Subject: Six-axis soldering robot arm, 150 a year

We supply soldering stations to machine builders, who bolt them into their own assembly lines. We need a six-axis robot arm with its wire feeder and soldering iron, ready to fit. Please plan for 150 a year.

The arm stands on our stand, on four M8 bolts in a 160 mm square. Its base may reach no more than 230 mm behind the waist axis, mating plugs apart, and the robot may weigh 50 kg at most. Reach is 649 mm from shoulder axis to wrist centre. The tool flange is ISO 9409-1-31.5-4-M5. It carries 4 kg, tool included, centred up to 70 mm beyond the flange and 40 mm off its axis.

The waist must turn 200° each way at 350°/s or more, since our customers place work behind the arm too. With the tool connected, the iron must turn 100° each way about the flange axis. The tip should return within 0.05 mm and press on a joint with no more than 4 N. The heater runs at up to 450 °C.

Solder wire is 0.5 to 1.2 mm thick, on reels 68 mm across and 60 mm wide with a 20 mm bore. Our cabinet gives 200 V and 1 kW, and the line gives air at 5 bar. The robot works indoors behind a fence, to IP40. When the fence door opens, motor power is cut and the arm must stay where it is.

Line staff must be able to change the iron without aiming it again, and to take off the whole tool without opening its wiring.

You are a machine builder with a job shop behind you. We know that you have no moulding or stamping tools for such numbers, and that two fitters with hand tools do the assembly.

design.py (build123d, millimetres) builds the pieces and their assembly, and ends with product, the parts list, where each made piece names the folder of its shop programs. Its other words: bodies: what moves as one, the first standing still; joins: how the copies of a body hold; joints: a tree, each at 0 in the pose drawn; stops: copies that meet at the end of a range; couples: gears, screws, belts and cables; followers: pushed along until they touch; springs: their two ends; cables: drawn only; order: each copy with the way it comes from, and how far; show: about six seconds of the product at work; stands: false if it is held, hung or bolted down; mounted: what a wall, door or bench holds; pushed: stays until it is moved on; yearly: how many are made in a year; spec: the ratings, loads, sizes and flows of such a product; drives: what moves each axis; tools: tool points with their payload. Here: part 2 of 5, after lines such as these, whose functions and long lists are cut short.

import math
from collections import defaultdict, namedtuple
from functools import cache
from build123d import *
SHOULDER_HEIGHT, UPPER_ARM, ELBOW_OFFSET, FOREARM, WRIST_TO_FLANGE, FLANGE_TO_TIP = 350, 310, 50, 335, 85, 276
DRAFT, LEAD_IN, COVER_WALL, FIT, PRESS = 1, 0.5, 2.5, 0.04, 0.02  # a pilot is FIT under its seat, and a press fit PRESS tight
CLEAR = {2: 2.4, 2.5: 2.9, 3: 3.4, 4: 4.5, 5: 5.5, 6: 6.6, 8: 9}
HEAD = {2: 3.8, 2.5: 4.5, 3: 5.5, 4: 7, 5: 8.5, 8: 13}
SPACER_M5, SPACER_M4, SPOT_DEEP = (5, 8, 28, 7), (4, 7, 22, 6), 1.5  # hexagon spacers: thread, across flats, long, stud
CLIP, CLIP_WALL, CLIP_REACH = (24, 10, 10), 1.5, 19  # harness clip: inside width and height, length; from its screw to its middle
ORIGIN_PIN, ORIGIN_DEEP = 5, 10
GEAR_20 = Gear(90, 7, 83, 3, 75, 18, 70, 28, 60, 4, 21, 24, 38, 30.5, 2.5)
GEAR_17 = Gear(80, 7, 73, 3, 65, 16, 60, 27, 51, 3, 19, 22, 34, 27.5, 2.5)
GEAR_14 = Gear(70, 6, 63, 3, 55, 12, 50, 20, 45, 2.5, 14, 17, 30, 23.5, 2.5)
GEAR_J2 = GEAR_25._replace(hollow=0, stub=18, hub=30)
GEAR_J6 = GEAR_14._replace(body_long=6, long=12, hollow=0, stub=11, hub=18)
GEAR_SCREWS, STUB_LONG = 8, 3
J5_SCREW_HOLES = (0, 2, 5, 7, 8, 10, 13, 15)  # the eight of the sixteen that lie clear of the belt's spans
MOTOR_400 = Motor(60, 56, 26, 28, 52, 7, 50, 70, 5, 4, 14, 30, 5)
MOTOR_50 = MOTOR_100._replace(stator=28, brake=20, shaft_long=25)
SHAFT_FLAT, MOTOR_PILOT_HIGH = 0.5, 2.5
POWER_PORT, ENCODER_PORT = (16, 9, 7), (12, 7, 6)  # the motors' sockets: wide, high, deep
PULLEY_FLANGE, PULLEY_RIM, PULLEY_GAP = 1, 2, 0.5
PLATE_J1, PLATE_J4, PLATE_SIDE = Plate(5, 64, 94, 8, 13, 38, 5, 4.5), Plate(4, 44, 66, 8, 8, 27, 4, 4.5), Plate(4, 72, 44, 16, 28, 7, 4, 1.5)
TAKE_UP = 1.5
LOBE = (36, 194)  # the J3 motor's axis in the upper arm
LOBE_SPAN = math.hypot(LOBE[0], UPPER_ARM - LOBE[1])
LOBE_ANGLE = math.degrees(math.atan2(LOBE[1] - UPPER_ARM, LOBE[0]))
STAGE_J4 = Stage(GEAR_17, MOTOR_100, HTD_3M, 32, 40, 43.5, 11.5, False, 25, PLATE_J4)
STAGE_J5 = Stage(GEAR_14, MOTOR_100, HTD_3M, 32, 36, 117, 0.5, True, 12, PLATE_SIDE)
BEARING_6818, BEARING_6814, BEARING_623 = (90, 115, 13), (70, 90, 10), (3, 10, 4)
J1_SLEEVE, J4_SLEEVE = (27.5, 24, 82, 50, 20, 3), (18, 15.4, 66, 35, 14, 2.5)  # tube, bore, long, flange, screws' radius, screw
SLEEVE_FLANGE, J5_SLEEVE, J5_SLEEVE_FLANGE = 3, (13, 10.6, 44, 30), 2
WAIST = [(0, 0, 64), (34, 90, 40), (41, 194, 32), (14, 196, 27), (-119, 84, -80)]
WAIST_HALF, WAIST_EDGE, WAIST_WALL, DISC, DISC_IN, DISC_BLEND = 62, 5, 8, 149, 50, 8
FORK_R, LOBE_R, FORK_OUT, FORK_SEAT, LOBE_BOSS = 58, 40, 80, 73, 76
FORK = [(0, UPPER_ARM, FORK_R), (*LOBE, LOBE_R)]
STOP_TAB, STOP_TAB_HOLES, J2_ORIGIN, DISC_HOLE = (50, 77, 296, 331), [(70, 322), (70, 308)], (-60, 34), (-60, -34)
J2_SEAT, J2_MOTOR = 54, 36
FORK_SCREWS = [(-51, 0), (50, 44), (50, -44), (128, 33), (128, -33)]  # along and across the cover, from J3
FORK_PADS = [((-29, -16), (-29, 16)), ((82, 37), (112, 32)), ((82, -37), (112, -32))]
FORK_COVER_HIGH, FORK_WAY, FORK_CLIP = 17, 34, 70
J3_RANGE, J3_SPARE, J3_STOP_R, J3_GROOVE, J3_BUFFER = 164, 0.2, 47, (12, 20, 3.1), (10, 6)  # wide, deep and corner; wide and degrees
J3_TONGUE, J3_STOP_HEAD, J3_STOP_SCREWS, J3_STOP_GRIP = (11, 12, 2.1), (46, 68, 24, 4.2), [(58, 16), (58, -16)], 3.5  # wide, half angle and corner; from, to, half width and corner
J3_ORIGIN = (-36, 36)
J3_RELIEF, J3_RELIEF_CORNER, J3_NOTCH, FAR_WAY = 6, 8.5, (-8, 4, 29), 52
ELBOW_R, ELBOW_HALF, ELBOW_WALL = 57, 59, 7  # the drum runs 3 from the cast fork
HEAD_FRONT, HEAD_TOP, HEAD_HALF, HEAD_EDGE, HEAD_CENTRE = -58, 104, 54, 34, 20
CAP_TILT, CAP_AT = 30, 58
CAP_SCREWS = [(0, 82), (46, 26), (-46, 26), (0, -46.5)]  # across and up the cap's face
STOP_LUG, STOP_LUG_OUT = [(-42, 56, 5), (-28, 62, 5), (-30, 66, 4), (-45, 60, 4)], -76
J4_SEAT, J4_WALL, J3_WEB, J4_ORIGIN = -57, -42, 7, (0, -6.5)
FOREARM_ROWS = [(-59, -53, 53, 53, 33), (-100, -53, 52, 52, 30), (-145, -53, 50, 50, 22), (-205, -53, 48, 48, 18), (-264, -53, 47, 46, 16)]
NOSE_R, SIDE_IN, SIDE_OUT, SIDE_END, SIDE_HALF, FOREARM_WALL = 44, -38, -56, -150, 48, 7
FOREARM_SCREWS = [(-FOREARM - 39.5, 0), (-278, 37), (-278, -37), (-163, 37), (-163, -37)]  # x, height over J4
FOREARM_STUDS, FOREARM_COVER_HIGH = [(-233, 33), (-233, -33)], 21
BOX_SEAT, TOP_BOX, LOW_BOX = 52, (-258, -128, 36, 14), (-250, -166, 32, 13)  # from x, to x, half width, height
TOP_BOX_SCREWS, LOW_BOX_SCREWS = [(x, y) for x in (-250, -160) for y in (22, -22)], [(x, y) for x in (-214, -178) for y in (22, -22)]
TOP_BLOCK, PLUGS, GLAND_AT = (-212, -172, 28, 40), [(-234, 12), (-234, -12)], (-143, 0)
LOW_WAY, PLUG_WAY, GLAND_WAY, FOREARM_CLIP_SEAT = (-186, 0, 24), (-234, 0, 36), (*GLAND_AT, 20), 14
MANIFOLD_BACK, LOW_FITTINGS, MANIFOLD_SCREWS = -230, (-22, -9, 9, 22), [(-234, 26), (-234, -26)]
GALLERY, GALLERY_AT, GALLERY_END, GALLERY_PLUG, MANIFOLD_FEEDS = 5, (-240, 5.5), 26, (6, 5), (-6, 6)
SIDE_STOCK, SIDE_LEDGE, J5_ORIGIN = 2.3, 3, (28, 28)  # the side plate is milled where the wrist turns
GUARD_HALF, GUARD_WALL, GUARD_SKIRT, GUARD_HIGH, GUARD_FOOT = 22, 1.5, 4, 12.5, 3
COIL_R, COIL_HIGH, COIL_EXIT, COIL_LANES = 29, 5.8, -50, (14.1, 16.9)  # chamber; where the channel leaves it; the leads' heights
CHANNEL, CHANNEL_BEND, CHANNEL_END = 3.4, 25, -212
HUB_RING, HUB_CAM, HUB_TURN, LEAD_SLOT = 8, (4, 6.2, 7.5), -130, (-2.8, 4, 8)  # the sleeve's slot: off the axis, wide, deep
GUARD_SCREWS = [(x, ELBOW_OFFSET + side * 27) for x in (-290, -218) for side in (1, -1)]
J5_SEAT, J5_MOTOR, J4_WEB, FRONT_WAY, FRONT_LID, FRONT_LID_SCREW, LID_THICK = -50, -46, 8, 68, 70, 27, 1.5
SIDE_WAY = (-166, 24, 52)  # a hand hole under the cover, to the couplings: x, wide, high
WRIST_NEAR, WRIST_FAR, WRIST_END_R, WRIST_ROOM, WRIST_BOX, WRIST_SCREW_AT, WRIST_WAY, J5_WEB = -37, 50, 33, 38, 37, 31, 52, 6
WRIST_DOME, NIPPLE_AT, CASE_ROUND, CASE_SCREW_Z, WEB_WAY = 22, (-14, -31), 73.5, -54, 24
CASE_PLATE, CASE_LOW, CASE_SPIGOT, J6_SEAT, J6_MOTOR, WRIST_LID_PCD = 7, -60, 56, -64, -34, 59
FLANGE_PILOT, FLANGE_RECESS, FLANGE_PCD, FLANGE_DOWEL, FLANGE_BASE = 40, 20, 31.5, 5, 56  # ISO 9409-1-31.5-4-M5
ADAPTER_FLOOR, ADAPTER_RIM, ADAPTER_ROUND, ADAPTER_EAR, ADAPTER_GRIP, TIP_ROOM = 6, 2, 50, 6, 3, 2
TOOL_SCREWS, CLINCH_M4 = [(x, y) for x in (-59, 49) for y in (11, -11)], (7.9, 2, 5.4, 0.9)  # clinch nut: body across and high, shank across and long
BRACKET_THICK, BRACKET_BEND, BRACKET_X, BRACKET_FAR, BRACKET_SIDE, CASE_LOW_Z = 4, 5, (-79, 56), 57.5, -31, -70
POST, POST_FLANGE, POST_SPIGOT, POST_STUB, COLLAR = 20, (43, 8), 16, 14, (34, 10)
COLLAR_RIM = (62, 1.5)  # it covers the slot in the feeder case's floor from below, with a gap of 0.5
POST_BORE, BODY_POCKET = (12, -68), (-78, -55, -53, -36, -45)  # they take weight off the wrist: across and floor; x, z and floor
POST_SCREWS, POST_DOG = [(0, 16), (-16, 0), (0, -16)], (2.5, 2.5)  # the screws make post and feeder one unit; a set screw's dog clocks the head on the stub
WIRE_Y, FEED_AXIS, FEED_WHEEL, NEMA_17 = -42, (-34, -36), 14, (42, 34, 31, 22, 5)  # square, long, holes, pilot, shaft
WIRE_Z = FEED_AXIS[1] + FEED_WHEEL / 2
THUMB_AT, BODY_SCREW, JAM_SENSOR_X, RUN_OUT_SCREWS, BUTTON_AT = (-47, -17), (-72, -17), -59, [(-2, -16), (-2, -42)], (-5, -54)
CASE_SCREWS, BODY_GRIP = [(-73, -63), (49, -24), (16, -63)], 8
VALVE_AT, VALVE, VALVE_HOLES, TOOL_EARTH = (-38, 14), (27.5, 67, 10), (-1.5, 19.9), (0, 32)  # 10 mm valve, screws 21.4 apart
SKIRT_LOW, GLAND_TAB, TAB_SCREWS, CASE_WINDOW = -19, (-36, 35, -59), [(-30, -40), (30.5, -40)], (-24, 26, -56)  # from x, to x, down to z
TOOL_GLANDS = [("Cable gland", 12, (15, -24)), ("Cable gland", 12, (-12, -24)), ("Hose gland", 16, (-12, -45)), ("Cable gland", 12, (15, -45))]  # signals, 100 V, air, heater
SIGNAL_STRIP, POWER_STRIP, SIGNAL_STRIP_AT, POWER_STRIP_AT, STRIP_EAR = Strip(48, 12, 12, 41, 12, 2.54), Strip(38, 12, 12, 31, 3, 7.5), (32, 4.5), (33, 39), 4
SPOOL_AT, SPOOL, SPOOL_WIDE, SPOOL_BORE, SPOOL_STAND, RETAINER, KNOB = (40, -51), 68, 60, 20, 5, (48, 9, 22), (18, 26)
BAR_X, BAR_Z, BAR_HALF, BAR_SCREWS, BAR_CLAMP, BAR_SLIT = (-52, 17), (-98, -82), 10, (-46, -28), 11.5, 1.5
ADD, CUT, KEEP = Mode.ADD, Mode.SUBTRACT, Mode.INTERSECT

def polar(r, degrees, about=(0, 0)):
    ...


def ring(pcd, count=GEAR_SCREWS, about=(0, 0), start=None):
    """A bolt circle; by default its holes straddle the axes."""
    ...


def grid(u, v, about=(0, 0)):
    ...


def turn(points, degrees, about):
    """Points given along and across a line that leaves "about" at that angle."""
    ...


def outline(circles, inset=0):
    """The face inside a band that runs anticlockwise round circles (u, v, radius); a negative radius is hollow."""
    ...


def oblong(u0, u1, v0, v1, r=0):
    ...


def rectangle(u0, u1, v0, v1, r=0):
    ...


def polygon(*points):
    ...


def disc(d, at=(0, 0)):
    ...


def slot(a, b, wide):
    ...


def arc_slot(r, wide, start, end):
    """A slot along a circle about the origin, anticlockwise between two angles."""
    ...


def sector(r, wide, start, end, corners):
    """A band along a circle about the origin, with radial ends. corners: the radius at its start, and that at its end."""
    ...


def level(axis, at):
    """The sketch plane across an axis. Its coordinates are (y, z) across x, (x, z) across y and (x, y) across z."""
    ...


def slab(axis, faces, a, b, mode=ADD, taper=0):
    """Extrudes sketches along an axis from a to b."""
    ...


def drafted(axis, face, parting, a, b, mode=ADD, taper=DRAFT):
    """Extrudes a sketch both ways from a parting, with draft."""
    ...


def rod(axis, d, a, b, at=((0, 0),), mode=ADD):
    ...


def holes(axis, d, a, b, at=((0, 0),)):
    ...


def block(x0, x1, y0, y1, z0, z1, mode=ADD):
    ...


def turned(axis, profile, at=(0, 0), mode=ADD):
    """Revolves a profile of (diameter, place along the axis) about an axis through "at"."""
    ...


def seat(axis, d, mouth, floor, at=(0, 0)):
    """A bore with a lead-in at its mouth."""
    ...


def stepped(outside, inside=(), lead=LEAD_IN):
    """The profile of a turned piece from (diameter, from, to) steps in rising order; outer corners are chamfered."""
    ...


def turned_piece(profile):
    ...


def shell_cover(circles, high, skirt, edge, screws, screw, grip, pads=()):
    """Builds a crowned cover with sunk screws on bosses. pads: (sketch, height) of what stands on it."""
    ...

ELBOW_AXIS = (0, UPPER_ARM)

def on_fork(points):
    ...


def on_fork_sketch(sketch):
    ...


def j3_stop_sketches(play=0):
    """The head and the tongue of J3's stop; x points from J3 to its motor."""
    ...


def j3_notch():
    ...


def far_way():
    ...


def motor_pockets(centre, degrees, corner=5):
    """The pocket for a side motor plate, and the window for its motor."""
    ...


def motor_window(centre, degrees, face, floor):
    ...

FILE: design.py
@cache
def upper_arm_skin(stock=0):
    """Drum, waist and fork plates, parted on y = 0. Drum and waist flow into the far disc by a blend that starts just under their faces."""
    with BuildPart() as blend:
        slab("y", outline(WAIST, 0.5), 0, WAIST_HALF)
        slab("y", disc(2 * UPPER_ARM), DISC_IN + 0.2, WAIST_HALF)
        fillet(blend.faces().filter_by(Axis.Y).sort_by(Axis.Y)[1].inner_wires()[0].edges(), DISC_BLEND)
        rod("y", DISC - 1, DISC_IN - DISC_BLEND - 2, DISC_IN + 2, mode=KEEP)
    with BuildPart() as skin:
        drafted("y", outline(WAIST, -0.5), 0, -WAIST_HALF, WAIST_HALF)
        fillet(skin.edges().group_by(Axis.Y)[0] + skin.edges().group_by(Axis.Y)[-1], WAIST_EDGE)
        slab("y", disc(DISC), DISC_IN, WAIST_HALF, taper=DRAFT)
        add(blend.part)
        for side in (1, -1):
            slab("y", outline(FORK, -0.2), side * WAIST_HALF, side * (FORK_OUT + stock), taper=DRAFT)
            rod("y", LOBE_BOSS, side * (WAIST_HALF - 10), side * WAIST_HALF, [LOBE])
        slab("y", rectangle(*STOP_TAB, 4), -WAIST_HALF, 4 - FORK_OUT, taper=DRAFT)
    return skin.part


@cache
def upper_arm_room():
    """The hollow of drum and waist, with the cored ways into it"""
    inner = WAIST_HALF - WAIST_WALL
    with BuildPart() as room:
        slab("y", outline(WAIST, WAIST_WALL), -inner, inner)
        fillet(room.edges().group_by(Axis.Y)[0] + room.edges().group_by(Axis.Y)[-1], 4)
        rod("y", 2 * WAIST[0][2] + 2, J2_MOTOR - 2, WAIST_HALF, mode=CUT)
        rod("y", 2 * WAIST[0][2] + 2, -WAIST_HALF, BEARING_6818[2] + 5 - WAIST_HALF, mode=CUT)
        rod("y", BEARING_6818[1] - 12, -WAIST_HALF - 25, 0)
        rod("y", MOTOR_400.pilot - 6, 0, WAIST_HALF)
        rod("y", GEAR_J2.flange - 6, J2_SEAT - GEAR_J2.thick + 2, WAIST_HALF + 25)
        rod("y", FORK_WAY, -FORK_OUT - 25, 0, [LOBE])
        slab("y", far_way(), 0, FORK_OUT + 25)
    return room.part


def make_upper_arm():
    with BuildPart() as arm:
        add(upper_arm_skin())
        add(upper_arm_room(), mode=CUT)
        # J2: reducer on the far side of a web, motor on its near side, support bearing at the near end
        web = J2_SEAT - GEAR_J2.thick
        seat("y", GEAR_J2.flange, WAIST_HALF, web)
        holes("y", MOTOR_400.pilot, J2_MOTOR - 2, web)
        holes("y", 88, J2_MOTOR - 4, J2_MOTOR)
        holes("y", GEAR_J2.screw, J2_MOTOR - 2, web, ring(GEAR_J2.pcd))
        holes("y", MOTOR_400.screw, J2_MOTOR, web, ring(MOTOR_400.pcd, 4))
        seat("y", BEARING_6818[1] - PRESS, -WAIST_HALF, BEARING_6818[2] - WAIST_HALF)
        holes("y", BEARING_6818[1] - 7, -WAIST_HALF, BEARING_6818[2] + 5 - WAIST_HALF)
        holes("y", 5, DISC_IN - DISC_BLEND / 2, WAIST_HALF, [DISC_HOLE])
        holes("y", ORIGIN_PIN, DISC_IN - DISC_BLEND / 2, WAIST_HALF, [J2_ORIGIN])
        # J3: both plates are bored alike
        for side in (1, -1):
            seat("y", GEAR_20.flange, side * FORK_OUT, side * FORK_SEAT, ELBOW_AXIS)
            seat("y", GEAR_20.body, side * FORK_SEAT, side * WAIST_HALF, ELBOW_AXIS)
            holes("y", GEAR_20.screw, side * WAIST_HALF, side * FORK_SEAT, ring(GEAR_20.pcd, about=ELBOW_AXIS, start=LOBE_ANGLE + 22.5))
            holes("y", 4, side * (FORK_OUT - 10), side * FORK_OUT, on_fork(FORK_SCREWS))
        motor_window(LOBE, LOBE_ANGLE, -FORK_OUT, -FORK_SEAT)
        slab("y", motor_pockets(LOBE, LOBE_ANGLE, J3_RELIEF_CORNER)[1], -FORK_SEAT, J3_RELIEF, CUT)
        slab("y", j3_notch(), -FORK_OUT, 22 - FORK_SEAT, CUT)
        holes("y", 5, -FORK_OUT, -WAIST_HALF, STOP_TAB_HOLES)
        for sketch, floor in zip(j3_stop_sketches(FIT), (FORK_SEAT, WAIST_HALF)):
            slab("y", on_fork_sketch(sketch), -FORK_OUT, -floor, CUT)
        holes("y", 5, -FORK_SEAT, -WAIST_HALF, on_fork(J3_STOP_SCREWS))
        holes("y", ORIGIN_PIN, -FORK_OUT, -WAIST_HALF, [(J3_ORIGIN[0], UPPER_ARM + J3_ORIGIN[1])])
        holes("y", 4, FORK_OUT - 10, FORK_OUT, on_fork([(FORK_CLIP, CLIP_REACH)]))
    return arm.part


def make_j3_stop():
    """Its head lies under z = 0, beside the reducer's flange, and its tongue passes under that flange."""
    head, tongue = j3_stop_sketches()
    with BuildPart() as stop:
        slab("z", tongue, 0, FORK_SEAT - ELBOW_HALF + J3_GROOVE[1] - 0.5)
        block(0, J3_STOP_HEAD[0], -J3_STOP_R, J3_STOP_R, 0, 0.3, CUT)
        slab("z", head, FORK_SEAT - FORK_OUT, 0)
        holes("z", CLEAR[5], -J3_STOP_GRIP, 0, J3_STOP_SCREWS)
        holes("z", HEAD[5] + 1, FORK_SEAT - FORK_OUT, -J3_STOP_GRIP, J3_STOP_SCREWS)
    return stop.part


def make_elbow_cover():
    """Lies on z = 0, with x from J3 to the J3 motor."""
    with BuildPart() as cover:
        shell_cover([(0, 0, FORK_R), (LOBE_SPAN, 0, LOBE_R)], FORK_COVER_HIGH, 3, 22, FORK_SCREWS, 4, 4,
                    [(slot(a, b, 10), FORK_COVER_HIGH + (1.5 if a[0] < 0 else -0.5)) for a, b in FORK_PADS])
        holes("z", 3, FORK_COVER_HIGH - 3.5, FORK_COVER_HIGH + 2, [at for pad in FORK_PADS[1:] for at in pad])  # for cable clamps
        holes("z", 3, FORK_COVER_HIGH - 1, FORK_COVER_HIGH + 2, FORK_PADS[0])
    return cover.part


# ================================================================ elbow
CAP_NORMAL = Vector(math.cos(math.radians(CAP_TILT)), 0, math.sin(math.radians(CAP_TILT)))
CAP_FACE = Plane(CAP_NORMAL * CAP_AT, x_dir=(0, 1, 0), z_dir=CAP_NORMAL)
J4_AXIS, J4_MOTOR_AT = (0, ELBOW_OFFSET), (0, ELBOW_OFFSET - STAGE_J4.centres)
J4_POSTS = grid(PLATE_J4.slot_across, PLATE_J4.slot_along, J4_MOTOR_AT)
J3_BUFFER_FACES = (LOBE_ANGLE + 90 - J3_RANGE - J3_TONGUE[1] - J3_SPARE, LOBE_ANGLE + 90 + J3_TONGUE[1] + J3_SPARE)
J3_GROOVE_ENDS = (J3_BUFFER_FACES[0] - J3_BUFFER[1], J3_BUFFER_FACES[1] + J3_BUFFER[1])


@cache
def elbow_head(wall=0, front=HEAD_FRONT):
    """The head on the drum: straight from the J4 seam, then swept round and down to a flat chin."""
    side, top = HEAD_HALF - HEAD_EDGE, HEAD_TOP - HEAD_EDGE
    crest = [(side, top - 0.4, HEAD_EDGE), (0, top - 60, HEAD_EDGE + 60), (-side, top - 0.4, HEAD_EDGE)]
    section = outline(crest + [(-side, 30, HEAD_EDGE), (side, 30, HEAD_EDGE)], wall)
    upper = section & rectangle(-60, 60, HEAD_CENTRE + 11, 120)
    half = HEAD_HALF - wall
    with BuildPart() as head:
        with BuildSketch(level("x", 0), mode=Mode.PRIVATE) as swept:
            add(upper)
            add(rectangle(-half, half, HEAD_CENTRE, HEAD_CENTRE + 11))
        revolve(swept.sketch, Axis((0, 0, HEAD_CENTRE), (0, 1, 0)), 170)
        chin = [polar(ELBOW_R - 2 - wall, -60, polar(reach, 30)) for reach in (0, 120)]
        drafted("y", polygon((-9, 0), *chin, (130, 130), (-9, 130)), 0, -70, 70, KEEP)
        slab("x", section, 0, front)
    return head.part


def beyond_cap(stock=0, mode=CUT):
    extrude(CAP_FACE.offset(stock) * rectangle(-100, 100, -120, 140), 80, mode=mode)


@cache
def elbow_skin(stock=0):
    with BuildPart() as skin:
        add(elbow_head(0, HEAD_FRONT - stock))
        beyond_cap(stock)
        drafted("y", disc(2 * ELBOW_R + 1), 0, -ELBOW_HALF - stock / 2, ELBOW_HALF + stock / 2)
        slab("y", outline(STOP_LUG), -40, STOP_LUG_OUT, taper=DRAFT)
    return skin.part


@cache
def elbow_room():
    web = GEAR_20.long - FORK_SEAT + J3_WEB
    with BuildPart() as room:
        add(elbow_head(ELBOW_WALL))
        rod("y", 2 * (ELBOW_R - ELBOW_WALL), -ELBOW_HALF, ELBOW_HALF - BEARING_6814[2] - 5)
        block(-100, J4_WALL, -70, 70, -70, 120, CUT)
        rod("y", GEAR_20.body + 14, -70, web + 2, mode=CUT)
        block(-100, 100, -70, ELBOW_WALL - HEAD_HALF, -70, 120, CUT)
        slab("y", sector(J3_STOP_R + 1, J3_GROOVE[0] + 12, J3_GROOVE_ENDS[0] - 20, J3_GROOVE_ENDS[1] + 16, (4, 4)), -70, J3_GROOVE[1] + 5 - ELBOW_HALF, CUT)  # behind the stop's groove
        rod("y", 2 * ELBOW_R - 8, ELBOW_HALF - BEARING_6814[2] - 5, 70, mode=CUT)
        for u, v in CAP_SCREWS:
            extrude(CAP_FACE.offset(-12) * slot((u, v), (u * 1.5, 17 + (v - 17) * 1.5), 12 if v > 0 else 8), 60, mode=CUT)  # the lowest boss clears the J4 encoder
        rod("y", BEARING_6814[1] - 10, 30, ELBOW_HALF + 25)
        rod("x", 46, J4_WALL + 1, HEAD_FRONT - 25, [J4_AXIS])
    return room.part


def j3_groove():
    wide, _, corner = J3_GROOVE
    return sector(J3_STOP_R, wide, *J3_GROOVE_ENDS, (corner, corner))


def make_j3_buffer():
    """Its face lies on the x axis, and its back fits the groove's end; the second one is turned over."""
    (wide, angle), (groove, deep, corner) = J3_BUFFER, J3_GROOVE
    with BuildPart() as buffer:
        slab("z", sector(J3_STOP_R, wide, 0, angle, (0, corner - (groove - wide) / 2)), -deep / 2, deep / 2)
    return buffer.part


def make_elbow():
    out_face = GEAR_20.long - FORK_SEAT
    with BuildPart() as elbow:
        add(elbow_skin())
        add(elbow_room(), mode=CUT)
        # J3
        holes("y", GEAR_20.body + 2, -ELBOW_HALF, GEAR_20.body_long + 1 - FORK_SEAT)
        seat("y", GEAR_20.out, GEAR_20.body_long + 1 - FORK_SEAT, out_face)
        holes("y", 70, out_face + J3_WEB, out_face + J3_WEB + 3)
        holes("y", CLEAR[4], out_face, out_face + J3_WEB, ring(GEAR_20.out_pcd))
        seat("y", BEARING_6814[1] - PRESS, ELBOW_HALF, ELBOW_HALF - BEARING_6814[2])
        holes("y", BEARING_6814[1] - 6, ELBOW_HALF - BEARING_6814[2] - 6, ELBOW_HALF)
        slab("y", j3_groove(), -ELBOW_HALF, J3_GROOVE[1] - ELBOW_HALF, CUT)
        holes("y", ORIGIN_PIN, -ELBOW_HALF, 7 - ELBOW_HALF, [J3_ORIGIN])  # in line at J3 = 90
        # J4
        seat("x", GEAR_17.flange, HEAD_FRONT, J4_SEAT + GEAR_17.thick, J4_AXIS)
        holes("x", GEAR_17.screw, J4_SEAT + GEAR_17.thick, J4_WALL, ring(GEAR_17.pcd, about=J4_AXIS))
        holes("x", 9, J4_WALL - SPOT_DEEP, J4_WALL + 3, J4_POSTS)
        holes("x", SPACER_M4[0], J4_WALL - SPOT_DEEP - SPACER_M4[3] - 1, J4_WALL, J4_POSTS)
        holes("x", ORIGIN_PIN, HEAD_FRONT, HEAD_FRONT + ORIGIN_DEEP, [J4_ORIGIN])
        extrude([CAP_FACE * disc(3, at) for at in CAP_SCREWS], -8, mode=CUT)
    return elbow.part


def make_elbow_cap():
    with BuildPart() as room:
        add(elbow_head(COVER_WALL))
        extrude([CAP_FACE * slot((u, v), (u * 1.5, 17 + (v - 17) * 1.5), 10.5) for u, v in CAP_SCREWS], 60, mode=CUT)
    with BuildPart() as cap:
        add(elbow_head())
        beyond_cap(mode=KEEP)
        add(room.part, mode=CUT)
        extrude([CAP_FACE * disc(CLEAR[3], at) for at in CAP_SCREWS], 4, mode=CUT)
        extrude([CAP_FACE.offset(3) * disc(6.5, at) for at in CAP_SCREWS], 50, mode=CUT)
    return cap.part


# ================================================================ forearm
J5_AXIS, J5_MOTOR_AT = (-FOREARM, ELBOW_OFFSET), (STAGE_J5.centres - FOREARM, ELBOW_OFFSET)
SIDE_PLATE = [(*J5_AXIS, NOSE_R), (SIDE_END - 20, ELBOW_OFFSET - SIDE_HALF + 20, 20), (SIDE_END - 20, ELBOW_OFFSET + SIDE_HALF - 20, 20)]
FOREARM_COVER_SCREWS = [(x, ELBOW_OFFSET + z) for x, z in FOREARM_SCREWS]
FOREARM_FRONT = FOREARM_ROWS[-1][0]
J4_SPOT_FACE, J4_SPOT_FACES = 48, ring(16, 4, J4_AXIS)


def forearm_body(wall=0, ends=(0, 0)):
    """The lofted trunk; its flanks lean in from the parting at J4's height."""
    sections = []
    for k, (x, near, far, half, r) in enumerate(FOREARM_ROWS):
        lean, x = (half - r) * math.tan(math.radians(DRAFT)), x + {0: ends[0], len(FOREARM_ROWS) - 1: -ends[1]}.get(k, 0)
        up, down = ELBOW_OFFSET + half - r, ELBOW_OFFSET - half + r
        corners = [(far - r - lean, up, r), (near + r + lean, up, r), (near + r, ELBOW_OFFSET, r), (near + r + lean, down, r), (far - r - lean, down, r), (far - r, ELBOW_OFFSET, r)]
        sections.append(level("x", x) * outline(corners, wall))
    loft(sections)


@cache
def forearm_skin(stock=0):
    with BuildPart() as side:
        slab("y", outline(SIDE_PLATE), SIDE_IN + 4, SIDE_OUT - stock)
        drafted("z", rectangle(-500, 0, -100, SIDE_IN + SIDE_STOCK), ELBOW_OFFSET, -20, 120, KEEP)
    with BuildPart() as skin:
        forearm_body(0, (stock, 2))
        drafted("z", rectangle(FOREARM_FRONT, 100, -100, 100), ELBOW_OFFSET, -20, 120, KEEP)
        add(side.part)
        for way, (x0, x1, half, _) in ((1, TOP_BOX), (-1, LOW_BOX)):
            slab("z", rectangle(x0, x1, -half, half, 8), ELBOW_OFFSET + way * 30, ELBOW_OFFSET + way * (BOX_SEAT + stock / 2), taper=DRAFT)
        slab("z", rectangle(FOREARM_ROWS[0][0] - 14, FOREARM_ROWS[0][0] - 2, -7, 7, 3), 5, -11, taper=DRAFT)  # origin pin's boss
    return skin.part


@cache
def forearm_room():
    with BuildPart() as room:
        forearm_body(FOREARM_WALL)
        block(J4_SEAT - GEAR_17.long - J4_WEB - 1.5, 0, -70, 70, -20, 120, CUT)
        block(FOREARM_FRONT + FOREARM_WALL + 2, -400, -70, 70, -20, 120, CUT)
        block(-300, SIDE_END - 36, -70, J5_MOTOR + 9, -20, 120, CUT)
        rod("z", 18, 0, FOREARM_CLIP_SEAT + 2, [GLAND_AT], CUT)
        rod("x", FRONT_WAY, FOREARM_FRONT + 20, FOREARM_FRONT - 30, [J4_AXIS])
        rod("x", J4_SLEEVE[0] + 0.5, -110, -70, [J4_AXIS])
        rod("x", GEAR_17.out - 6, J4_SEAT - GEAR_17.long + 2, -30, [J4_AXIS])
    return room.part


def lid_recess():
    half = FRONT_LID / 2 + 0.5
    return rectangle(-half, half, ELBOW_OFFSET - half, ELBOW_OFFSET + half, 10.5)


def side_way():
    x, wide, high = SIDE_WAY
    return slot(*((x, ELBOW_OFFSET + side * (high - wide) / 2) for side in (1, -1)), wide)


def wrist_sweep():
    return rectangle(-FOREARM - NOSE_R - 5, FOREARM_FRONT - SIDE_LEDGE, ELBOW_OFFSET - SIDE_HALF - 5, ELBOW_OFFSET + SIDE_HALF + 5)


def make_forearm():
    root, out_face = FOREARM_ROWS[0][0], J4_SEAT - GEAR_17.long
    with BuildPart() as forearm:
        add(forearm_skin())
        add(forearm_room(), mode=CUT)
        # J4 output: its screws are driven through the front opening
        holes("x", GEAR_17.flange + 1, root, root - 2.5, [J4_AXIS])
        holes("x", GEAR_17.body + 2, root, J4_SEAT - GEAR_17.body_long - 1, [J4_AXIS])
        seat("x", GEAR_17.out, J4_SEAT - GEAR_17.body_long - 1, out_face, J4_AXIS)
        holes("x", CLEAR[3], out_face, out_face - J4_WEB, ring(GEAR_17.out_pcd, about=J4_AXIS))
        for at in J4_SPOT_FACES:
            holes("x", J4_SPOT_FACE, out_face - J4_WEB, out_face - J4_WEB - 3, [at])
        holes("x", J4_SLEEVE[5], out_face, out_face - J4_WEB, ring(2 * J4_SLEEVE[4], 2, J4_AXIS, 0))
        slab("x", lid_recess(), FOREARM_FRONT - 1, FOREARM_FRONT + 2, CUT)
        holes("x", 3, FOREARM_FRONT, FOREARM_FRONT + FOREARM_WALL + 2, grid(FRONT_LID_SCREW, FRONT_LID_SCREW, J4_AXIS))
        # J5
        slab("y", wrist_sweep(), SIDE_IN, SIDE_IN + 4, CUT)
        holes("y", ORIGIN_PIN, SIDE_OUT, SIDE_IN, [(J5_AXIS[0] + J5_ORIGIN[0], J5_AXIS[1] + J5_ORIGIN[1])])
        seat("y", GEAR_14.flange, SIDE_OUT, J5_SEAT, J5_AXIS)
        seat("y", GEAR_14.body, J5_SEAT, SIDE_IN + 1, J5_AXIS)
        holes("y", GEAR_14.screw, J5_SEAT, SIDE_IN + 1, turn(flange_holes(GEAR_14), 0, J5_AXIS))
        motor_window(J5_MOTOR_AT, 0, SIDE_OUT, J5_MOTOR)
        slab("y", side_way(), SIDE_OUT, -40, CUT)
        holes("y", 3, SIDE_OUT, SIDE_OUT + 8, FOREARM_COVER_SCREWS + GUARD_SCREWS)
        # The boxes' screws, the ways under the tool's sockets and gland, and the boss for the harness clip
        for way, screws, openings in ((1, TOP_BOX_SCREWS, (PLUG_WAY, GLAND_WAY)), (-1, LOW_BOX_SCREWS + MANIFOLD_SCREWS, (LOW_WAY,))):
            face = ELBOW_OFFSET + way * BOX_SEAT
            holes("z", 3, face, face - way * 7, screws)
            slab("z", [disc(d, (x, y)) for x, y, d in openings], face, face - way * 16, CUT)
        holes("z", 12, FOREARM_CLIP_SEAT, FOREARM_CLIP_SEAT + 3, [GLAND_AT])
        holes("z", SPACER_M4[0], FOREARM_CLIP_SEAT - SPACER_M4[3] - 1, FOREARM_CLIP_SEAT, [GLAND_AT])
        holes("x", ORIGIN_PIN, root, root - 16, [J4_ORIGIN])
    return forearm.part


def make_forearm_cover():
    """Lies on z = 0, with y up the forearm's side."""
    studs = [(x, ELBOW_OFFSET + z) for x, z in FOREARM_STUDS]
    with BuildPart() as cover:
        shell_cover(SIDE_PLATE, FOREARM_COVER_HIGH, 4, 16, FOREARM_COVER_SCREWS, 3, 6, [(disc(10, at), FOREARM_COVER_HIGH + 1.5) for at in studs])
        holes("z", 3, FOREARM_COVER_HIGH - 1.5, FOREARM_COVER_HIGH + 2, studs)  # for cable clamps
    return cover.part


COIL_OUT = COIL_R - CHANNEL / 2
CHANNEL_CENTRE = polar(COIL_OUT + CHANNEL_BEND, COIL_EXIT, J5_AXIS)
CHANNEL_AT = CHANNEL_CENTRE[1] + CHANNEL_BEND


def channel(wide):
    return [Pos(CHANNEL_CENTRE) * arc_slot(CHANNEL_BEND, wide, 90, 180 + COIL_EXIT), rectangle(CHANNEL_CENTRE[0], CHANNEL_END, CHANNEL_AT - wide / 2, CHANNEL_AT + wide / 2)]


def make_belt_guard():
    """A hood over J5's pulleys and belt, with the chamber and the channel for the leads of J6 on its back. It lies as the forearm cover does."""
    top = GUARD_HIGH + COIL_HIGH
    with BuildPart() as guard:
        slab("z", slot(J5_AXIS, J5_MOTOR_AT, 2 * GUARD_HALF), GUARD_SKIRT, GUARD_HIGH)
        slab("z", [slot(a, b, 10) for a, b in zip(GUARD_SCREWS[::2], GUARD_SCREWS[1::2])], 0, GUARD_HIGH)
        slab("z", slot(J5_AXIS, J5_MOTOR_AT, 2 * (GUARD_HALF - GUARD_WALL)), 0, GUARD_HIGH - GUARD_WALL, CUT)
        rod("z", 2 * (COIL_R + GUARD_WALL), GUARD_HIGH - GUARD_WALL, top, [J5_AXIS])
        for wide, mode in ((CHANNEL + 2 * GUARD_WALL + 0.4, ADD), (CHANNEL, CUT)):
            for part in channel(wide):
                slab("z", part, GUARD_HIGH, top, mode)
        holes("z", 2 * COIL_R + 0.2, GUARD_HIGH, top, [J5_AXIS])
        holes("z", J5_SLEEVE[0] + 4, 0, GUARD_HIGH, [J5_AXIS])
        holes("z", CLEAR[3], 0, GUARD_FOOT, GUARD_SCREWS)
        holes("z", 6.5, GUARD_FOOT, GUARD_HIGH, GUARD_SCREWS)
    return guard.part

def make_lead_hub():
    """Pressed on the J5 sleeve, with a key in one end of its slot. The leads leave by the other end, and bend round the cam.
    The chamber's floor and the forearm cover shut it in."""
    at, wide, _ = LEAD_SLOT
    high = COIL_HIGH - 0.6
    with BuildPart() as hub:
        slab("z", outline([(0, 0, HUB_RING), HUB_CAM]), 0, high)
        holes("z", J5_SLEEVE[0] - 2 * FIT, 0, high)
        slab("z", (disc(2 * HUB_RING - 1) - disc(J5_SLEEVE[1])) & rectangle(-HUB_RING, 0, at - wide / 2 + 0.1, at + wide / 2 - 0.1), 0, high)
        block(0, 2 * HUB_RING, at - wide / 2, at + CHANNEL / 2, 0, high, CUT)
    return hub.part


def make_front_lid():
    with BuildPart() as lid:
        slab("z", rectangle(-FRONT_LID / 2, FRONT_LID / 2, -FRONT_LID / 2, FRONT_LID / 2, 10), 0, LID_THICK)
        holes("z", CLEAR[3], 0, LID_THICK, grid(FRONT_LID_SCREW, FRONT_LID_SCREW))
    return lid.part


def service_box(size, screws):
    """Builds a low box on z = 0, open beneath, with sunk screws."""
    x0, x1, half, high = size
    with BuildPart() as room:
        slab("z", rectangle(x0 + 5, x1 - 3, 3 - half, half - 3, 4), 0, high - 3)
        holes("z", 10, 0, high, screws)
    slab("z", rectangle(x0, x1, -half, half, 7), 0, high)
    add(room.part, mode=CUT)
    holes("z", CLEAR[3], 0, high, screws)
    holes("z", 6.5, high - 4, high, screws)


def make_top_box():
    x0, x1, half, high = TOP_BLOCK
    with BuildPart() as box:
        service_box(TOP_BOX, TOP_BOX_SCREWS)
        slab("z", rectangle(x0, x1, -half, half, 4), TOP_BOX[3] - 1, high)
        fillet(box.edges().group_by(Axis.Z)[-1], 2)
        slab("z", rectangle(x0 + 3, x1 - 3, 3 - half, half - 3, 2), 5, high - 3, CUT)
        holes("z", 12.2, 5, TOP_BOX[3], PLUGS)
        holes("z", 16.2, 5, TOP_BOX[3], [GLAND_AT])
    return box.part


def make_low_box():
    """Covers the tubes behind the manifold, and is open toward it."""
    x0, x1, half, high = LOW_BOX
    with BuildPart() as box:
        service_box(LOW_BOX, LOW_BOX_SCREWS)
        block(x0, MANIFOLD_BACK + 0.3, -half, half, 0, high, CUT)
    return box.part


def make_air_manifold():
    """One gallery joins the supply, the tool's line and the four outlets."""
    x0, _, half, high = LOW_BOX
    x, z = GALLERY_AT
    with BuildPart() as manifold:
        slab("z", outline([(MANIFOLD_BACK, half, 0), (x0 + 4, half - 4, 4), (x0 + 4, 4 - half, 4), (MANIFOLD_BACK, -half, 0)]), 0, high)
        holes("y", GALLERY, -half, GALLERY_END, [GALLERY_AT])
        holes("y", GALLERY_PLUG[0], -half, GALLERY_PLUG[1] + 2 - half, [GALLERY_AT])
        holes("x", 5, x0, x, [(y, z) for y in LOW_FITTINGS])
        holes("x", 5, x, MANIFOLD_BACK, [(y, z) for y in MANIFOLD_FEEDS])
        holes("z", CLEAR[3], 0, high, MANIFOLD_SCREWS)
        holes("z", 6, high - 3, high, MANIFOLD_SCREWS)
    return manifold.part


# ================================================================ wrist
@cache
def wrist_skin(stock=0):
    """A domed barrel on a square neck, parted on x = 0."""
    with BuildPart() as neck:
        slab("z", rectangle(-WRIST_BOX, WRIST_BOX, WRIST_NEAR, WRIST_BOX + 1, 5), -WRIST_BOX - stock, 0)
        block(5 - WRIST_BOX, WRIST_BOX - 5, WRIST_NEAR - stock, 0, -WRIST_BOX - stock, 0)
        drafted("x", rectangle(-60, WRIST_BOX + 0.4, -60, 20), 0, -50, 50, KEEP)
    with BuildPart() as skin:
        with BuildSketch(Plane.XY):
            with BuildLine():
                Polyline((WRIST_END_R, WRIST_FAR), (0, WRIST_FAR), (0, WRIST_NEAR - stock), (NOSE_R, WRIST_NEAR - stock), (NOSE_R, WRIST_DOME))
                TangentArc((NOSE_R, WRIST_DOME), (WRIST_END_R, WRIST_FAR), tangent=(0, 1))
            make_face()
        revolve(axis=Axis.Y)
        rod("y", 2 * WRIST_END_R, WRIST_DOME, WRIST_FAR + stock)
        block(-60, 60, -60, 60, -60, -WRIST_BOX - stock, CUT)
        add(neck.part)
    return skin.part


@cache
def wrist_room():
    web = J5_SEAT + GEAR_14.long + J5_WEB
    with BuildPart() as room:
        turned("y", [(0, web + 2), (2 * WRIST_ROOM, web + 2), (2 * WRIST_ROOM, WRIST_DOME), (WRIST_WAY, 42), (WRIST_WAY, WRIST_FAR + 25), (0, WRIST_FAR + 25)])
        block(-60, 60, -60, 60, -60, -28, CUT)
        slab("z", disc(CASE_SPIGOT - 6) & rectangle(-40, 40, web + 2, 40), -WRIST_BOX - 25, -20)
    return room.part


def make_wrist():
    out_face = J5_SEAT + GEAR_14.long
    with BuildPart() as wrist:
        add(wrist_skin())
        add(wrist_room(), mode=CUT)
        seat("y", GEAR_14.out, WRIST_NEAR, out_face)
        holes("y", WRIST_WAY - 1, out_face + J5_WEB, out_face + J5_WEB + 3)
        holes("y", J5_SLEEVE[3] + 0.1, out_face, out_face + J5_SLEEVE_FLANGE)  # the sleeve's flange is held between web and reducer
        holes("y", WEB_WAY, out_face, out_face + J5_WEB)
        holes("y", ORIGIN_PIN, WRIST_NEAR, WRIST_NEAR + ORIGIN_DEEP, [(-J5_ORIGIN[1], J5_ORIGIN[0])])  # in line when the wrist is straight
        holes("y", CLEAR[2.5], out_face, out_face + J5_WEB, ring(GEAR_14.out_pcd))
        seat("z", CASE_SPIGOT, -WRIST_BOX, -26.5)
        holes("z", 4, -WRIST_BOX, 8.5 - WRIST_BOX, grid(WRIST_SCREW_AT, WRIST_SCREW_AT))
        holes("x", 4, -WRIST_BOX - 2, 7 - WRIST_BOX, [NIPPLE_AT])  # the reducers are greased for life, so no duct leads on
        holes("y", 2.5, WRIST_FAR - 6.5, WRIST_FAR, ring(WRIST_LID_PCD, 3, start=90))
    return wrist.part


def make_wrist_lid():
    with BuildPart() as lid:
        turned("z", [(0, 5), (2 * WRIST_END_R - 24, 5), (2 * WRIST_END_R - 8, 3.5), (2 * WRIST_END_R, 1.5), (2 * WRIST_END_R, 0),
                     (WRIST_WAY - 1.5, 0), (WRIST_WAY - 1.5, -2), (WRIST_WAY - 6, -2), (WRIST_WAY - 6, 2), (0, 2)])
        holes("z", CLEAR[2.5], 0, 5, ring(WRIST_LID_PCD, 3, start=-90))
        holes("z", 5.2, 1.5, 5, ring(WRIST_LID_PCD, 3, start=-90))
    return lid.part


def make_gear_case():
    web = J6_SEAT + GEAR_J6.thick
    with BuildPart() as case:
        slab("z", rectangle(-WRIST_BOX, WRIST_BOX, -WRIST_BOX, WRIST_BOX, 5), -WRIST_BOX - CASE_PLATE, -WRIST_BOX)
        rod("z", CASE_ROUND, CASE_LOW, -WRIST_BOX - CASE_PLATE)
        rod("z", CASE_SPIGOT - FIT, -WRIST_BOX, J6_MOTOR)
        seat("z", GEAR_J6.flange, CASE_LOW, web)
        holes("z", MOTOR_50.pilot, web, J6_MOTOR)
        holes("z", GEAR_J6.screw, web, web + 9, ring(GEAR_J6.pcd))
        holes("z", MOTOR_50.screw, J6_MOTOR - 10, J6_MOTOR, ring(MOTOR_50.pcd, 2, start=45))
        holes("z", CLEAR[4], -WRIST_BOX - CASE_PLATE, -WRIST_BOX, grid(WRIST_SCREW_AT, WRIST_SCREW_AT))
        holes("x", 4, -WRIST_BOX, 8 - WRIST_BOX, [(0, CASE_SCREW_Z)])  # a plugged grease port, likewise blind
    return case.part


FLANGE_THICK = WRIST_TO_FLANGE + J6_SEAT - GEAR_J6.long
TOOL_FLANGE = stepped([(FLANGE_PILOT, 0, FLANGE_THICK - 3.5), (FLANGE_BASE, FLANGE_THICK - 3.5, FLANGE_THICK + 2)],
                      [(FLANGE_RECESS, 0, 5), (10, 5, FLANGE_THICK), (GEAR_J6.out, FLANGE_THICK, FLANGE_THICK + 2)], 0.3)


def make_tool_flange():
    with BuildPart() as flange:
        turned("z", TOOL_FLANGE)
        holes("z", CLEAR[2.5], 0, FLANGE_THICK, ring(GEAR_J6.out_pcd))
        holes("z", 5, 0, FLANGE_THICK, ring(FLANGE_PCD, 4))
        holes("z", FLANGE_DOWEL, 0, FLANGE_THICK, [(FLANGE_PCD / 2, 0)])
    return flange.part


# ================================================================ reducers and motors: bought
def flange_holes(gear):
    return [ring(gear.pcd, 2 * GEAR_SCREWS)[k] for k in J5_SCREW_HOLES] if gear == GEAR_14 else ring(gear.pcd)


def make_gear_housing(gear):
    """Flexspline with the outer ring of the crossed roller bearing."""
    with BuildPart() as housing:
        turned("z", stepped([(gear.flange - 0.02, -gear.thick, 0), (gear.body - 0.02, 0, gear.body_long)], [(gear.hub + 0.2, -gear.thick, 0), (gear.out + 0.1, 0, gear.body_long)], 0.3))
        holes("z", CLEAR[gear.screw], -gear.thick, 0, flange_holes(gear))
    return housing.part


def cam_of(gear):
    """The wave generator's cam: across, and its top."""
    return gear.out_pcd - 10, min(gear.long - 7, 14)


def make_gear_output(gear):
    """Circular spline with the inner ring of the crossed roller bearing."""
    cam, top = cam_of(gear)
    with BuildPart() as output:
        turned("z", stepped([(gear.out - 0.02, 0.1, gear.long)], [(cam + 0.4, 0.1, top + 0.2), (gear.stub + 0.1, top + 0.2, gear.long)], 0.3))
        holes("z", gear.out_screw, gear.long - out_depth(gear), gear.long, ring(gear.out_pcd))
    return output.part


def out_depth(gear):
    return 2 * gear.out_screw + 3


def make_wave_generator(gear):
    """Hollow, with a face for its pulley."""
    cam, top = cam_of(gear)
    back = -gear.thick - 1
    with BuildPart() as wave:
        turned("z", stepped([(gear.stub - 0.02, back - STUB_LONG, back), (gear.hub, back, 0.3), (cam, 0.3, top), (gear.stub, top, gear.long - 0.5)],
                            [(gear.hollow, back - STUB_LONG, gear.long - 0.5)], 0.3))
        holes("z", gear.hub_screw, back, back + 2 * gear.hub_screw + 4, ring(gear.hub_pcd, 4))
    return wave.part


def shaft_section(motor, play=0):
    """A motor's shaft has two flats, square to each other."""
    flat = motor.shaft / 2 - SHAFT_FLAT + play / 2
    return disc(motor.shaft + play) & rectangle(-20, flat, -20, flat)


def make_direct_wave_generator(gear, motor, shaft_end):
    """Sits on the motor's flats, and is screwed to the shaft's end."""
    cam, top = cam_of(gear)
    with BuildPart() as wave:
        turned("z", stepped([(gear.hub, shaft_end - motor.shaft_long + 8, 0.3), (cam, 0.3, top), (gear.stub, top, gear.long - 0.5)], lead=0.3))
        slab("z", shaft_section(motor, 0.02), shaft_end - motor.shaft_long, shaft_end, CUT)
        seat("z", motor.shaft + 0.1, shaft_end - motor.shaft_long + 8, shaft_end - motor.shaft_long + 11)  # it is centred here before the flats meet
        holes("z", CLEAR[motor.end_screw], shaft_end, shaft_end + 4)
        holes("z", HEAD[motor.end_screw] + 1, shaft_end + 4, gear.long)
    return wave.part


def motor_case(motor, a, b):
    """Builds a length of the square case, with a channel for the screws in each corner."""
    half = motor.square / 2
    slab("z", rectangle(-half, half, -half, half, motor.square / 8), a, b)
    slab("z", [slot(at, (2 * at[0], 2 * at[1]), HEAD[motor.screw] + 1) for at in ring(motor.pcd, 4)], a, min(b, -motor.flange), CUT)


def make_stator(motor):
    with BuildPart() as stator:
        motor_case(motor, -motor.stator, 0)
        turned("z", stepped([(motor.pilot - 0.02, -1, MOTOR_PILOT_HIGH)]))
        holes("z", CLEAR[motor.screw], -motor.flange, 0, ring(motor.pcd, 4))
        holes("z", motor.square / 2 + 1, -motor.stator, -motor.flange - 3)
        holes("z", motor.shaft + 0.06, -motor.stator, MOTOR_PILOT_HIGH)
    return stator.part


def port_places(motor):
    """The middles of the power socket on the brake and of the encoder's socket; both face +x."""
    return (motor.square / 2, 0, -motor.stator - motor.brake / 2), (motor.encoder_d / 2, 0, -motor.stator - motor.brake - motor.encoder / 2)


def cut_port(size, at):
    """A sunk socket for a latching plug; one corner is filled as its key."""
    (wide, high, deep), (x, _, z) = size, at
    slab("x", polygon((-wide / 2, z - high / 2), (wide / 2, z - high / 2), (wide / 2, z + high / 2 - 2), (wide / 2 - 2, z + high / 2), (-wide / 2, z + high / 2)), x - deep, x + 1, CUT)


def make_brake(motor):
    with BuildPart() as brake:
        motor_case(motor, -motor.stator - motor.brake, -motor.stator)
        holes("z", motor.shaft + 0.06, -motor.stator - motor.brake, 0)
        cut_port(POWER_PORT, port_places(motor)[0])
    return brake.part


def make_encoder(motor):
    front = -motor.stator - motor.brake
    with BuildPart() as encoder:
        turned("z", stepped([(motor.encoder_d, front - motor.encoder, front)], lead=1.5))
        holes("z", motor.shaft + 1, front - 8, front)
        cut_port(ENCODER_PORT, port_places(motor)[1])
    return encoder.part


def make_rotor(motor):
    with BuildPart() as rotor:
        turned("z", stepped([(motor.shaft, -motor.stator - motor.brake - 7, 0.1 - motor.stator), (motor.square / 2, 0.1 - motor.stator, -motor.flange - 3.1),
                             (motor.shaft, -motor.flange - 3.1, MOTOR_PILOT_HIGH + 1)], lead=0.3))
        slab("z", shaft_section(motor), MOTOR_PILOT_HIGH, motor.shaft_long)
        chamfer(rotor.edges().group_by(Axis.Z)[-1], 0.4)
        holes("z", motor.end_screw, motor.shaft_long - 2 * motor.end_screw - 2, motor.shaft_long)
    return rotor.part


def ball_track(size, play):
    """The inner ring's outside, with the groove that the balls run in."""
    bore, outside, wide = size
    land, floor = (bore + (outside - bore) * share + play for share in (0.31, 0.21))
    return [(land, 0.3 * wide + play / 2), (floor, 0.3 * wide + play / 2), (floor, 0.7 * wide - play / 2), (land, 0.7 * wide - play / 2)]


def make_inner_ring(size):
    bore, _, wide = size
    track = ball_track(size, 0)
    return turned_piece([(bore + 0.4, 0), (track[0][0], 0), *track, (track[0][0], wide), (bore + 0.4, wide), (bore, wide - 0.2), (bore, 0.2)])


def make_outer_ring(size):
    """The outer ring with balls and seals; the seals lie under the rings' faces."""
    bore, outside, wide = size
    track, land = ball_track(size, 0.06)[::-1], outside - (outside - bore) * 0.3
    return turned_piece([(outside, 0), (outside, wide), (land, wide), (land, wide - 0.3), (track[0][0], wide - 0.3), *track, (track[0][0], 0.3), (land, 0.3), (land, 0)])


# ================================================================ belt stages
def tip_d(belt, teeth):
    return teeth * belt.pitch / math.pi - 2 * belt.over


def groove_d(belt, teeth):
    """The circle through the centres of the grooves' round bottoms."""
    return tip_d(belt, teeth) - 2 * belt.deep + belt.groove


def cut_grooves(belt, teeth, a, b):
    inner = groove_d(belt, teeth)
    slab("z", [slot(p, q, belt.groove) for p, q in zip(ring(inner, teeth), ring(inner + 4, teeth))], a, b, CUT)


def small_pulley_long(belt):
    return belt.hub_long + PULLEY_FLANGE + belt.face


def small_pulley_profile(stage):
    belt, tip = stage.belt, tip_d(stage.belt, stage.small)
    teeth_from, long = belt.hub_long + PULLEY_FLANGE, small_pulley_long(belt)
    return stepped([(belt.hub, 0, belt.hub_long), (tip + 2 * PULLEY_RIM, belt.hub_long, teeth_from), (tip, teeth_from, long)], [(stage.motor.shaft + 0.02, 0, long)], 0.2)


def make_small_pulley(stage):
    belt = stage.belt
    with BuildPart() as pulley:
        turned("z", small_pulley_profile(stage))
        cut_grooves(belt, stage.small, belt.hub_long + PULLEY_FLANGE, small_pulley_long(belt))
        for axis in "xy":
            holes(axis, belt.set_screw, 0, belt.hub, [(0, belt.hub_long / 2)])
    return pulley.part


def large_pulley_sizes(stage):
    """Where its teeth begin, its length, and the floor under its screws' heads."""
    long = stage.neck + PULLEY_FLANGE + stage.belt.face
    return stage.neck + (0 if stage.flange_out else PULLEY_FLANGE), long, long - stage.gear.hub_screw - 0.3


def large_pulley_profile(stage):
    gear, tip = stage.gear, tip_d(stage.belt, stage.large)
    start, long, floor = large_pulley_sizes(stage)
    teeth = (tip, start, start + stage.belt.face)
    flange = (tip + 2 * PULLEY_RIM, *((long - PULLEY_FLANGE, long) if stage.flange_out else (stage.neck, start)))
    return stepped([(gear.hub, 0, stage.neck), *((teeth, flange) if stage.flange_out else (flange, teeth))],
                   [(gear.stub, 0, floor), (gear.hub_pcd + HEAD[gear.hub_screw] + 0.5, floor, long)], 0.2)


def make_large_pulley(stage):
    start, long, _ = large_pulley_sizes(stage)
    with BuildPart() as pulley:
        turned("z", large_pulley_profile(stage))
        cut_grooves(stage.belt, stage.large, start, start + stage.belt.face)
        holes("z", CLEAR[stage.gear.hub_screw], 0, long, ring(stage.gear.hub_pcd, 4))
    return pulley.part


def belt_length(stage):
    small, large = (teeth * stage.belt.pitch / math.pi for teeth in (stage.small, stage.large))
    return round((2 * stage.centres + math.pi * (small + large) / 2 + (large - small) ** 2 / 4 / stage.centres) / stage.belt.pitch) * stage.belt.pitch


def make_belt(stage):
    wheels = [(0, 0, tip_d(stage.belt, stage.small) / 2 + 0.01), (-stage.centres, 0, tip_d(stage.belt, stage.large) / 2 + 0.01)]
    with BuildPart() as belt:
        slab("z", outline(wheels, -stage.belt.back), 0, stage.belt.wide)
        slab("z", outline(wheels), 0, stage.belt.wide, CUT)
    return belt.part


def make_motor_plate(stage):
    plate, motor = stage.plate, stage.motor
    with BuildPart() as piece:
        slab("z", rectangle(-plate.along / 2, plate.along / 2, -plate.across / 2, plate.across / 2, plate.corner), 0, plate.thick)
        holes("z", motor.pilot + 0.2, 0, plate.thick)
        holes("z", motor.screw, 0, plate.thick, ring(motor.pcd, motor.screws, start=45))
        slab("z", [slot((u - TAKE_UP, v), (u + plate.slack, v), CLEAR[plate.screw]) for u, v in grid(plate.slot_along, plate.slot_across)], 0, plate.thick, CUT)
    return piece.part


def make_spacer(size):
    """Its stud points to -z, and its other end is tapped."""
    screw, flats, long, stud = size
    with BuildPart() as spacer:
        with BuildSketch():
            RegularPolygon(flats / 2, 6, major_radius=False)
        extrude(amount=long)
        turned("z", stepped([(screw, -stud, 1)]))
        holes("z", screw, long - 2 * screw - 1, long)
    return spacer.part


def make_harness_clip():
    """Lies on z = 0 with its screw at the origin; the harness runs through it along y."""
    wide, high, long = CLIP
    inside = oblong(CLIP_REACH - wide / 2, CLIP_REACH + wide / 2, CLIP_WALL, CLIP_WALL + high, 3)
    with BuildPart() as clip:
        slab("y", outline(inside, -CLIP_WALL), -long / 2, long / 2)
        slab("z", outline([(0, 0, long / 2), (CLIP_REACH, -long / 2, 0), (CLIP_REACH, long / 2, 0)]), 0, CLIP_WALL)
        slab("y", outline(inside), -long / 2, long / 2, CUT)
        holes("z", CLEAR[4], 0, CLIP_WALL)
    return clip.part


J5_SLEEVE_PROFILE = stepped([(J5_SLEEVE[0], -J5_SLEEVE[2], 0), (J5_SLEEVE[3], 0, J5_SLEEVE_FLANGE)], [(J5_SLEEVE[1], -J5_SLEEVE[2], J5_SLEEVE_FLANGE)], 0.3)


def lead_slot():
    at, wide, _ = LEAD_SLOT
    return rectangle(-J5_SLEEVE[0], J5_SLEEVE[0], -at - wide / 2, -at + wide / 2)


def make_j5_sleeve():
    with BuildPart() as sleeve:
        turned("z", J5_SLEEVE_PROFILE)
        slab("z", lead_slot(), -J5_SLEEVE[2], LEAD_SLOT[2] - J5_SLEEVE[2], CUT)
    return sleeve.part


def sleeve_profile(size):
    tube, bore, long, flange, *_ = size
    return stepped([(tube, -long, 0), (flange, 0, SLEEVE_FLANGE)], [(bore, -long, SLEEVE_FLANGE)], 0.3)


def make_sleeve(size):
    with BuildPart() as sleeve:
        turned("z", sleeve_profile(size))
        holes("z", CLEAR[size[5]], 0, SLEEVE_FLANGE, ring(2 * size[4], 2, start=0))
    return sleeve.part


# ================================================================ feeder
STEPPER_SCREWS = grid(NEMA_17[2] / 2, NEMA_17[2] / 2, FEED_AXIS)[2:]
BRACKET_INNER = BRACKET_SIDE + BRACKET_THICK
BRACKET_TOP_HOLES = [(POST_SPIGOT + 0.3, (0, 0)), (FLANGE_DOWEL + 0.4, (FLANGE_PCD / 2, 0)), *((CLINCH_M4[2], at) for at in TOOL_SCREWS)]
BRACKET_SIDE_HOLES = [(NEMA_17[3] + 0.3, FEED_AXIS), (CLEAR[5], SPOOL_AT), (8.2, BUTTON_AT), (7, (JAM_SENSOR_X, WIRE_Z)), (4, (RUN_OUT_SCREWS[0][0], WIRE_Z + 2)), *((CLEAR[3], at) for at in STEPPER_SCREWS + CASE_SCREWS)]
BRACKET_THREADS = [BODY_SCREW, *RUN_OUT_SCREWS]
VALVE_SCREWS = [(VALVE_AT[0], VALVE_AT[1] + y) for y in VALVE_HOLES]
STRIP_SCREWS = [at for strip, degrees, middle in ((SIGNAL_STRIP, 90, SIGNAL_STRIP_AT), (POWER_STRIP, 0, POWER_STRIP_AT)) for at in ring(strip.screws, 2, middle, degrees)]


def make_tool_adapter():
    top = ADAPTER_FLOOR + ADAPTER_RIM
    front_far, front_near, rear_far, rear_near = ((*at, ADAPTER_EAR) for at in TOOL_SCREWS)
    with BuildPart() as adapter:
        slab("z", outline([rear_far, (0, 0, ADAPTER_ROUND / 2), front_far, front_near, (0, 0, ADAPTER_ROUND / 2), rear_near]), 0, top)
        seat("z", FLANGE_PILOT + 0.02, top, ADAPTER_FLOOR)
        seat("z", POST_SPIGOT, 0, ADAPTER_FLOOR)
        holes("z", FLANGE_DOWEL + 0.05, 0, top, [(FLANGE_PCD / 2, 0)])
        holes("z", CLEAR[5], 0, top, ring(FLANGE_PCD, 4))
        holes("z", 10, 0, ADAPTER_FLOOR - ADAPTER_GRIP, ring(FLANGE_PCD, 4))
        holes("z", HEAD[4] + 0.5, 0, 4.5, POST_SCREWS)  # for the heads of the post's screws
        holes("z", CLEAR[4], 0, TIP_ROOM, [(x, y) for x, y in VALVE_SCREWS + STRIP_SCREWS if abs(y) < ADAPTER_ROUND / 2 - CLEAR[4]])  # for the tips of screws that pass the bracket
        holes("z", CLEAR[4], 0, top, TOOL_SCREWS)
        holes("z", HEAD[4] + 1, top - 4, top, TOOL_SCREWS)
    return adapter.part


def far_flange():
    """The bracket's skirt and its tab, seen from the side"""
    (x0, x1), (start, end, low), high = BRACKET_X, GLAND_TAB, -BRACKET_THICK - BRACKET_BEND
    return outline([(x1, high, 0), (x0, high, 0), (x0, SKIRT_LOW, 0), (start - 3, SKIRT_LOW - 3, -3), (start + 3, low + 3, 3), (end - 3, low + 3, 3), (end + 3, SKIRT_LOW - 3, -3), (x1, SKIRT_LOW, 0)])


def gland_holes():
    return [disc(size + 0.2, at) for _, size, at in TOOL_GLANDS]


def make_feeder_bracket():
    t, r = BRACKET_THICK, BRACKET_BEND
    near, far = (BRACKET_INNER + r, -t - r), (BRACKET_FAR - t - r, -t - r)
    with BuildPart() as bracket:
        slab("x", outline([(*far, t + r), (*near, t + r), (BRACKET_SIDE, CASE_LOW_Z, 0), (BRACKET_INNER, CASE_LOW_Z, 0), (*near, -r), (*far, -r),
                           (BRACKET_FAR - t, SKIRT_LOW, 0), (BRACKET_FAR, SKIRT_LOW, 0)]), *BRACKET_X)
        slab("y", far_flange(), BRACKET_FAR - t, BRACKET_FAR)
        slab("z", [disc(d, at) for d, at in BRACKET_TOP_HOLES] + [disc(3, at) for at in VALVE_SCREWS + STRIP_SCREWS] + [disc(4, TOOL_EARTH)] + [disc(CLEAR[4], at) for at in POST_SCREWS], -t, 0, CUT)
        slab("y", [disc(d, at) for d, at in BRACKET_SIDE_HOLES] + [disc(3, at) for at in BRACKET_THREADS], BRACKET_SIDE, BRACKET_INNER, CUT)
        slab("y", gland_holes() + [disc(3, at) for at in TAB_SCREWS], BRACKET_FAR - t, BRACKET_FAR, CUT)
    return bracket.part


TOOL_POST = stepped([(POST_STUB - 0.03, BAR_Z[0], BAR_Z[1]), (POST - 0.03, BAR_Z[1], -BRACKET_THICK - POST_FLANGE[1]),
                     (POST_FLANGE[0], -BRACKET_THICK - POST_FLANGE[1], -BRACKET_THICK), (POST_SPIGOT - 0.03, -BRACKET_THICK, ADAPTER_FLOOR - 0.5)],
                    [(0, BAR_Z[0], POST_BORE[1]), (POST_BORE[0], POST_BORE[1], ADAPTER_FLOOR - 0.5)])
POST_COLLAR = stepped([(COLLAR[0], 0, COLLAR[1]), (COLLAR_RIM[0], COLLAR[1], COLLAR[1] + COLLAR_RIM[1])], [(POST, 0, COLLAR[1] + COLLAR_RIM[1])])


def make_tool_post():
    with BuildPart() as post:
        turned("z", TOOL_POST)
        holes("z", FLANGE_DOWEL + 0.05, -BRACKET_THICK - POST_FLANGE[1], 0, [(FLANGE_PCD / 2, 0)])
        holes("z", 4, -BRACKET_THICK - POST_FLANGE[1], 0, POST_SCREWS)
        holes("y", POST_DOG[0], POST_STUB / 2 - POST_DOG[1] - 1, POST_STUB, [(0, sum(BAR_Z) / 2)])
    return post.part


def make_post_collar():
    with BuildPart() as collar:
        turned("z", POST_COLLAR)
        holes("x", 4, -COLLAR[0], 0, [(0, COLLAR[1] / 2)])
    return collar.part


HOSE_WAY, HOSE_WAY_D = (-68, 10), 14  # the head's hose leaves through the floor
CASE_FAR = BRACKET_FAR + COVER_WALL
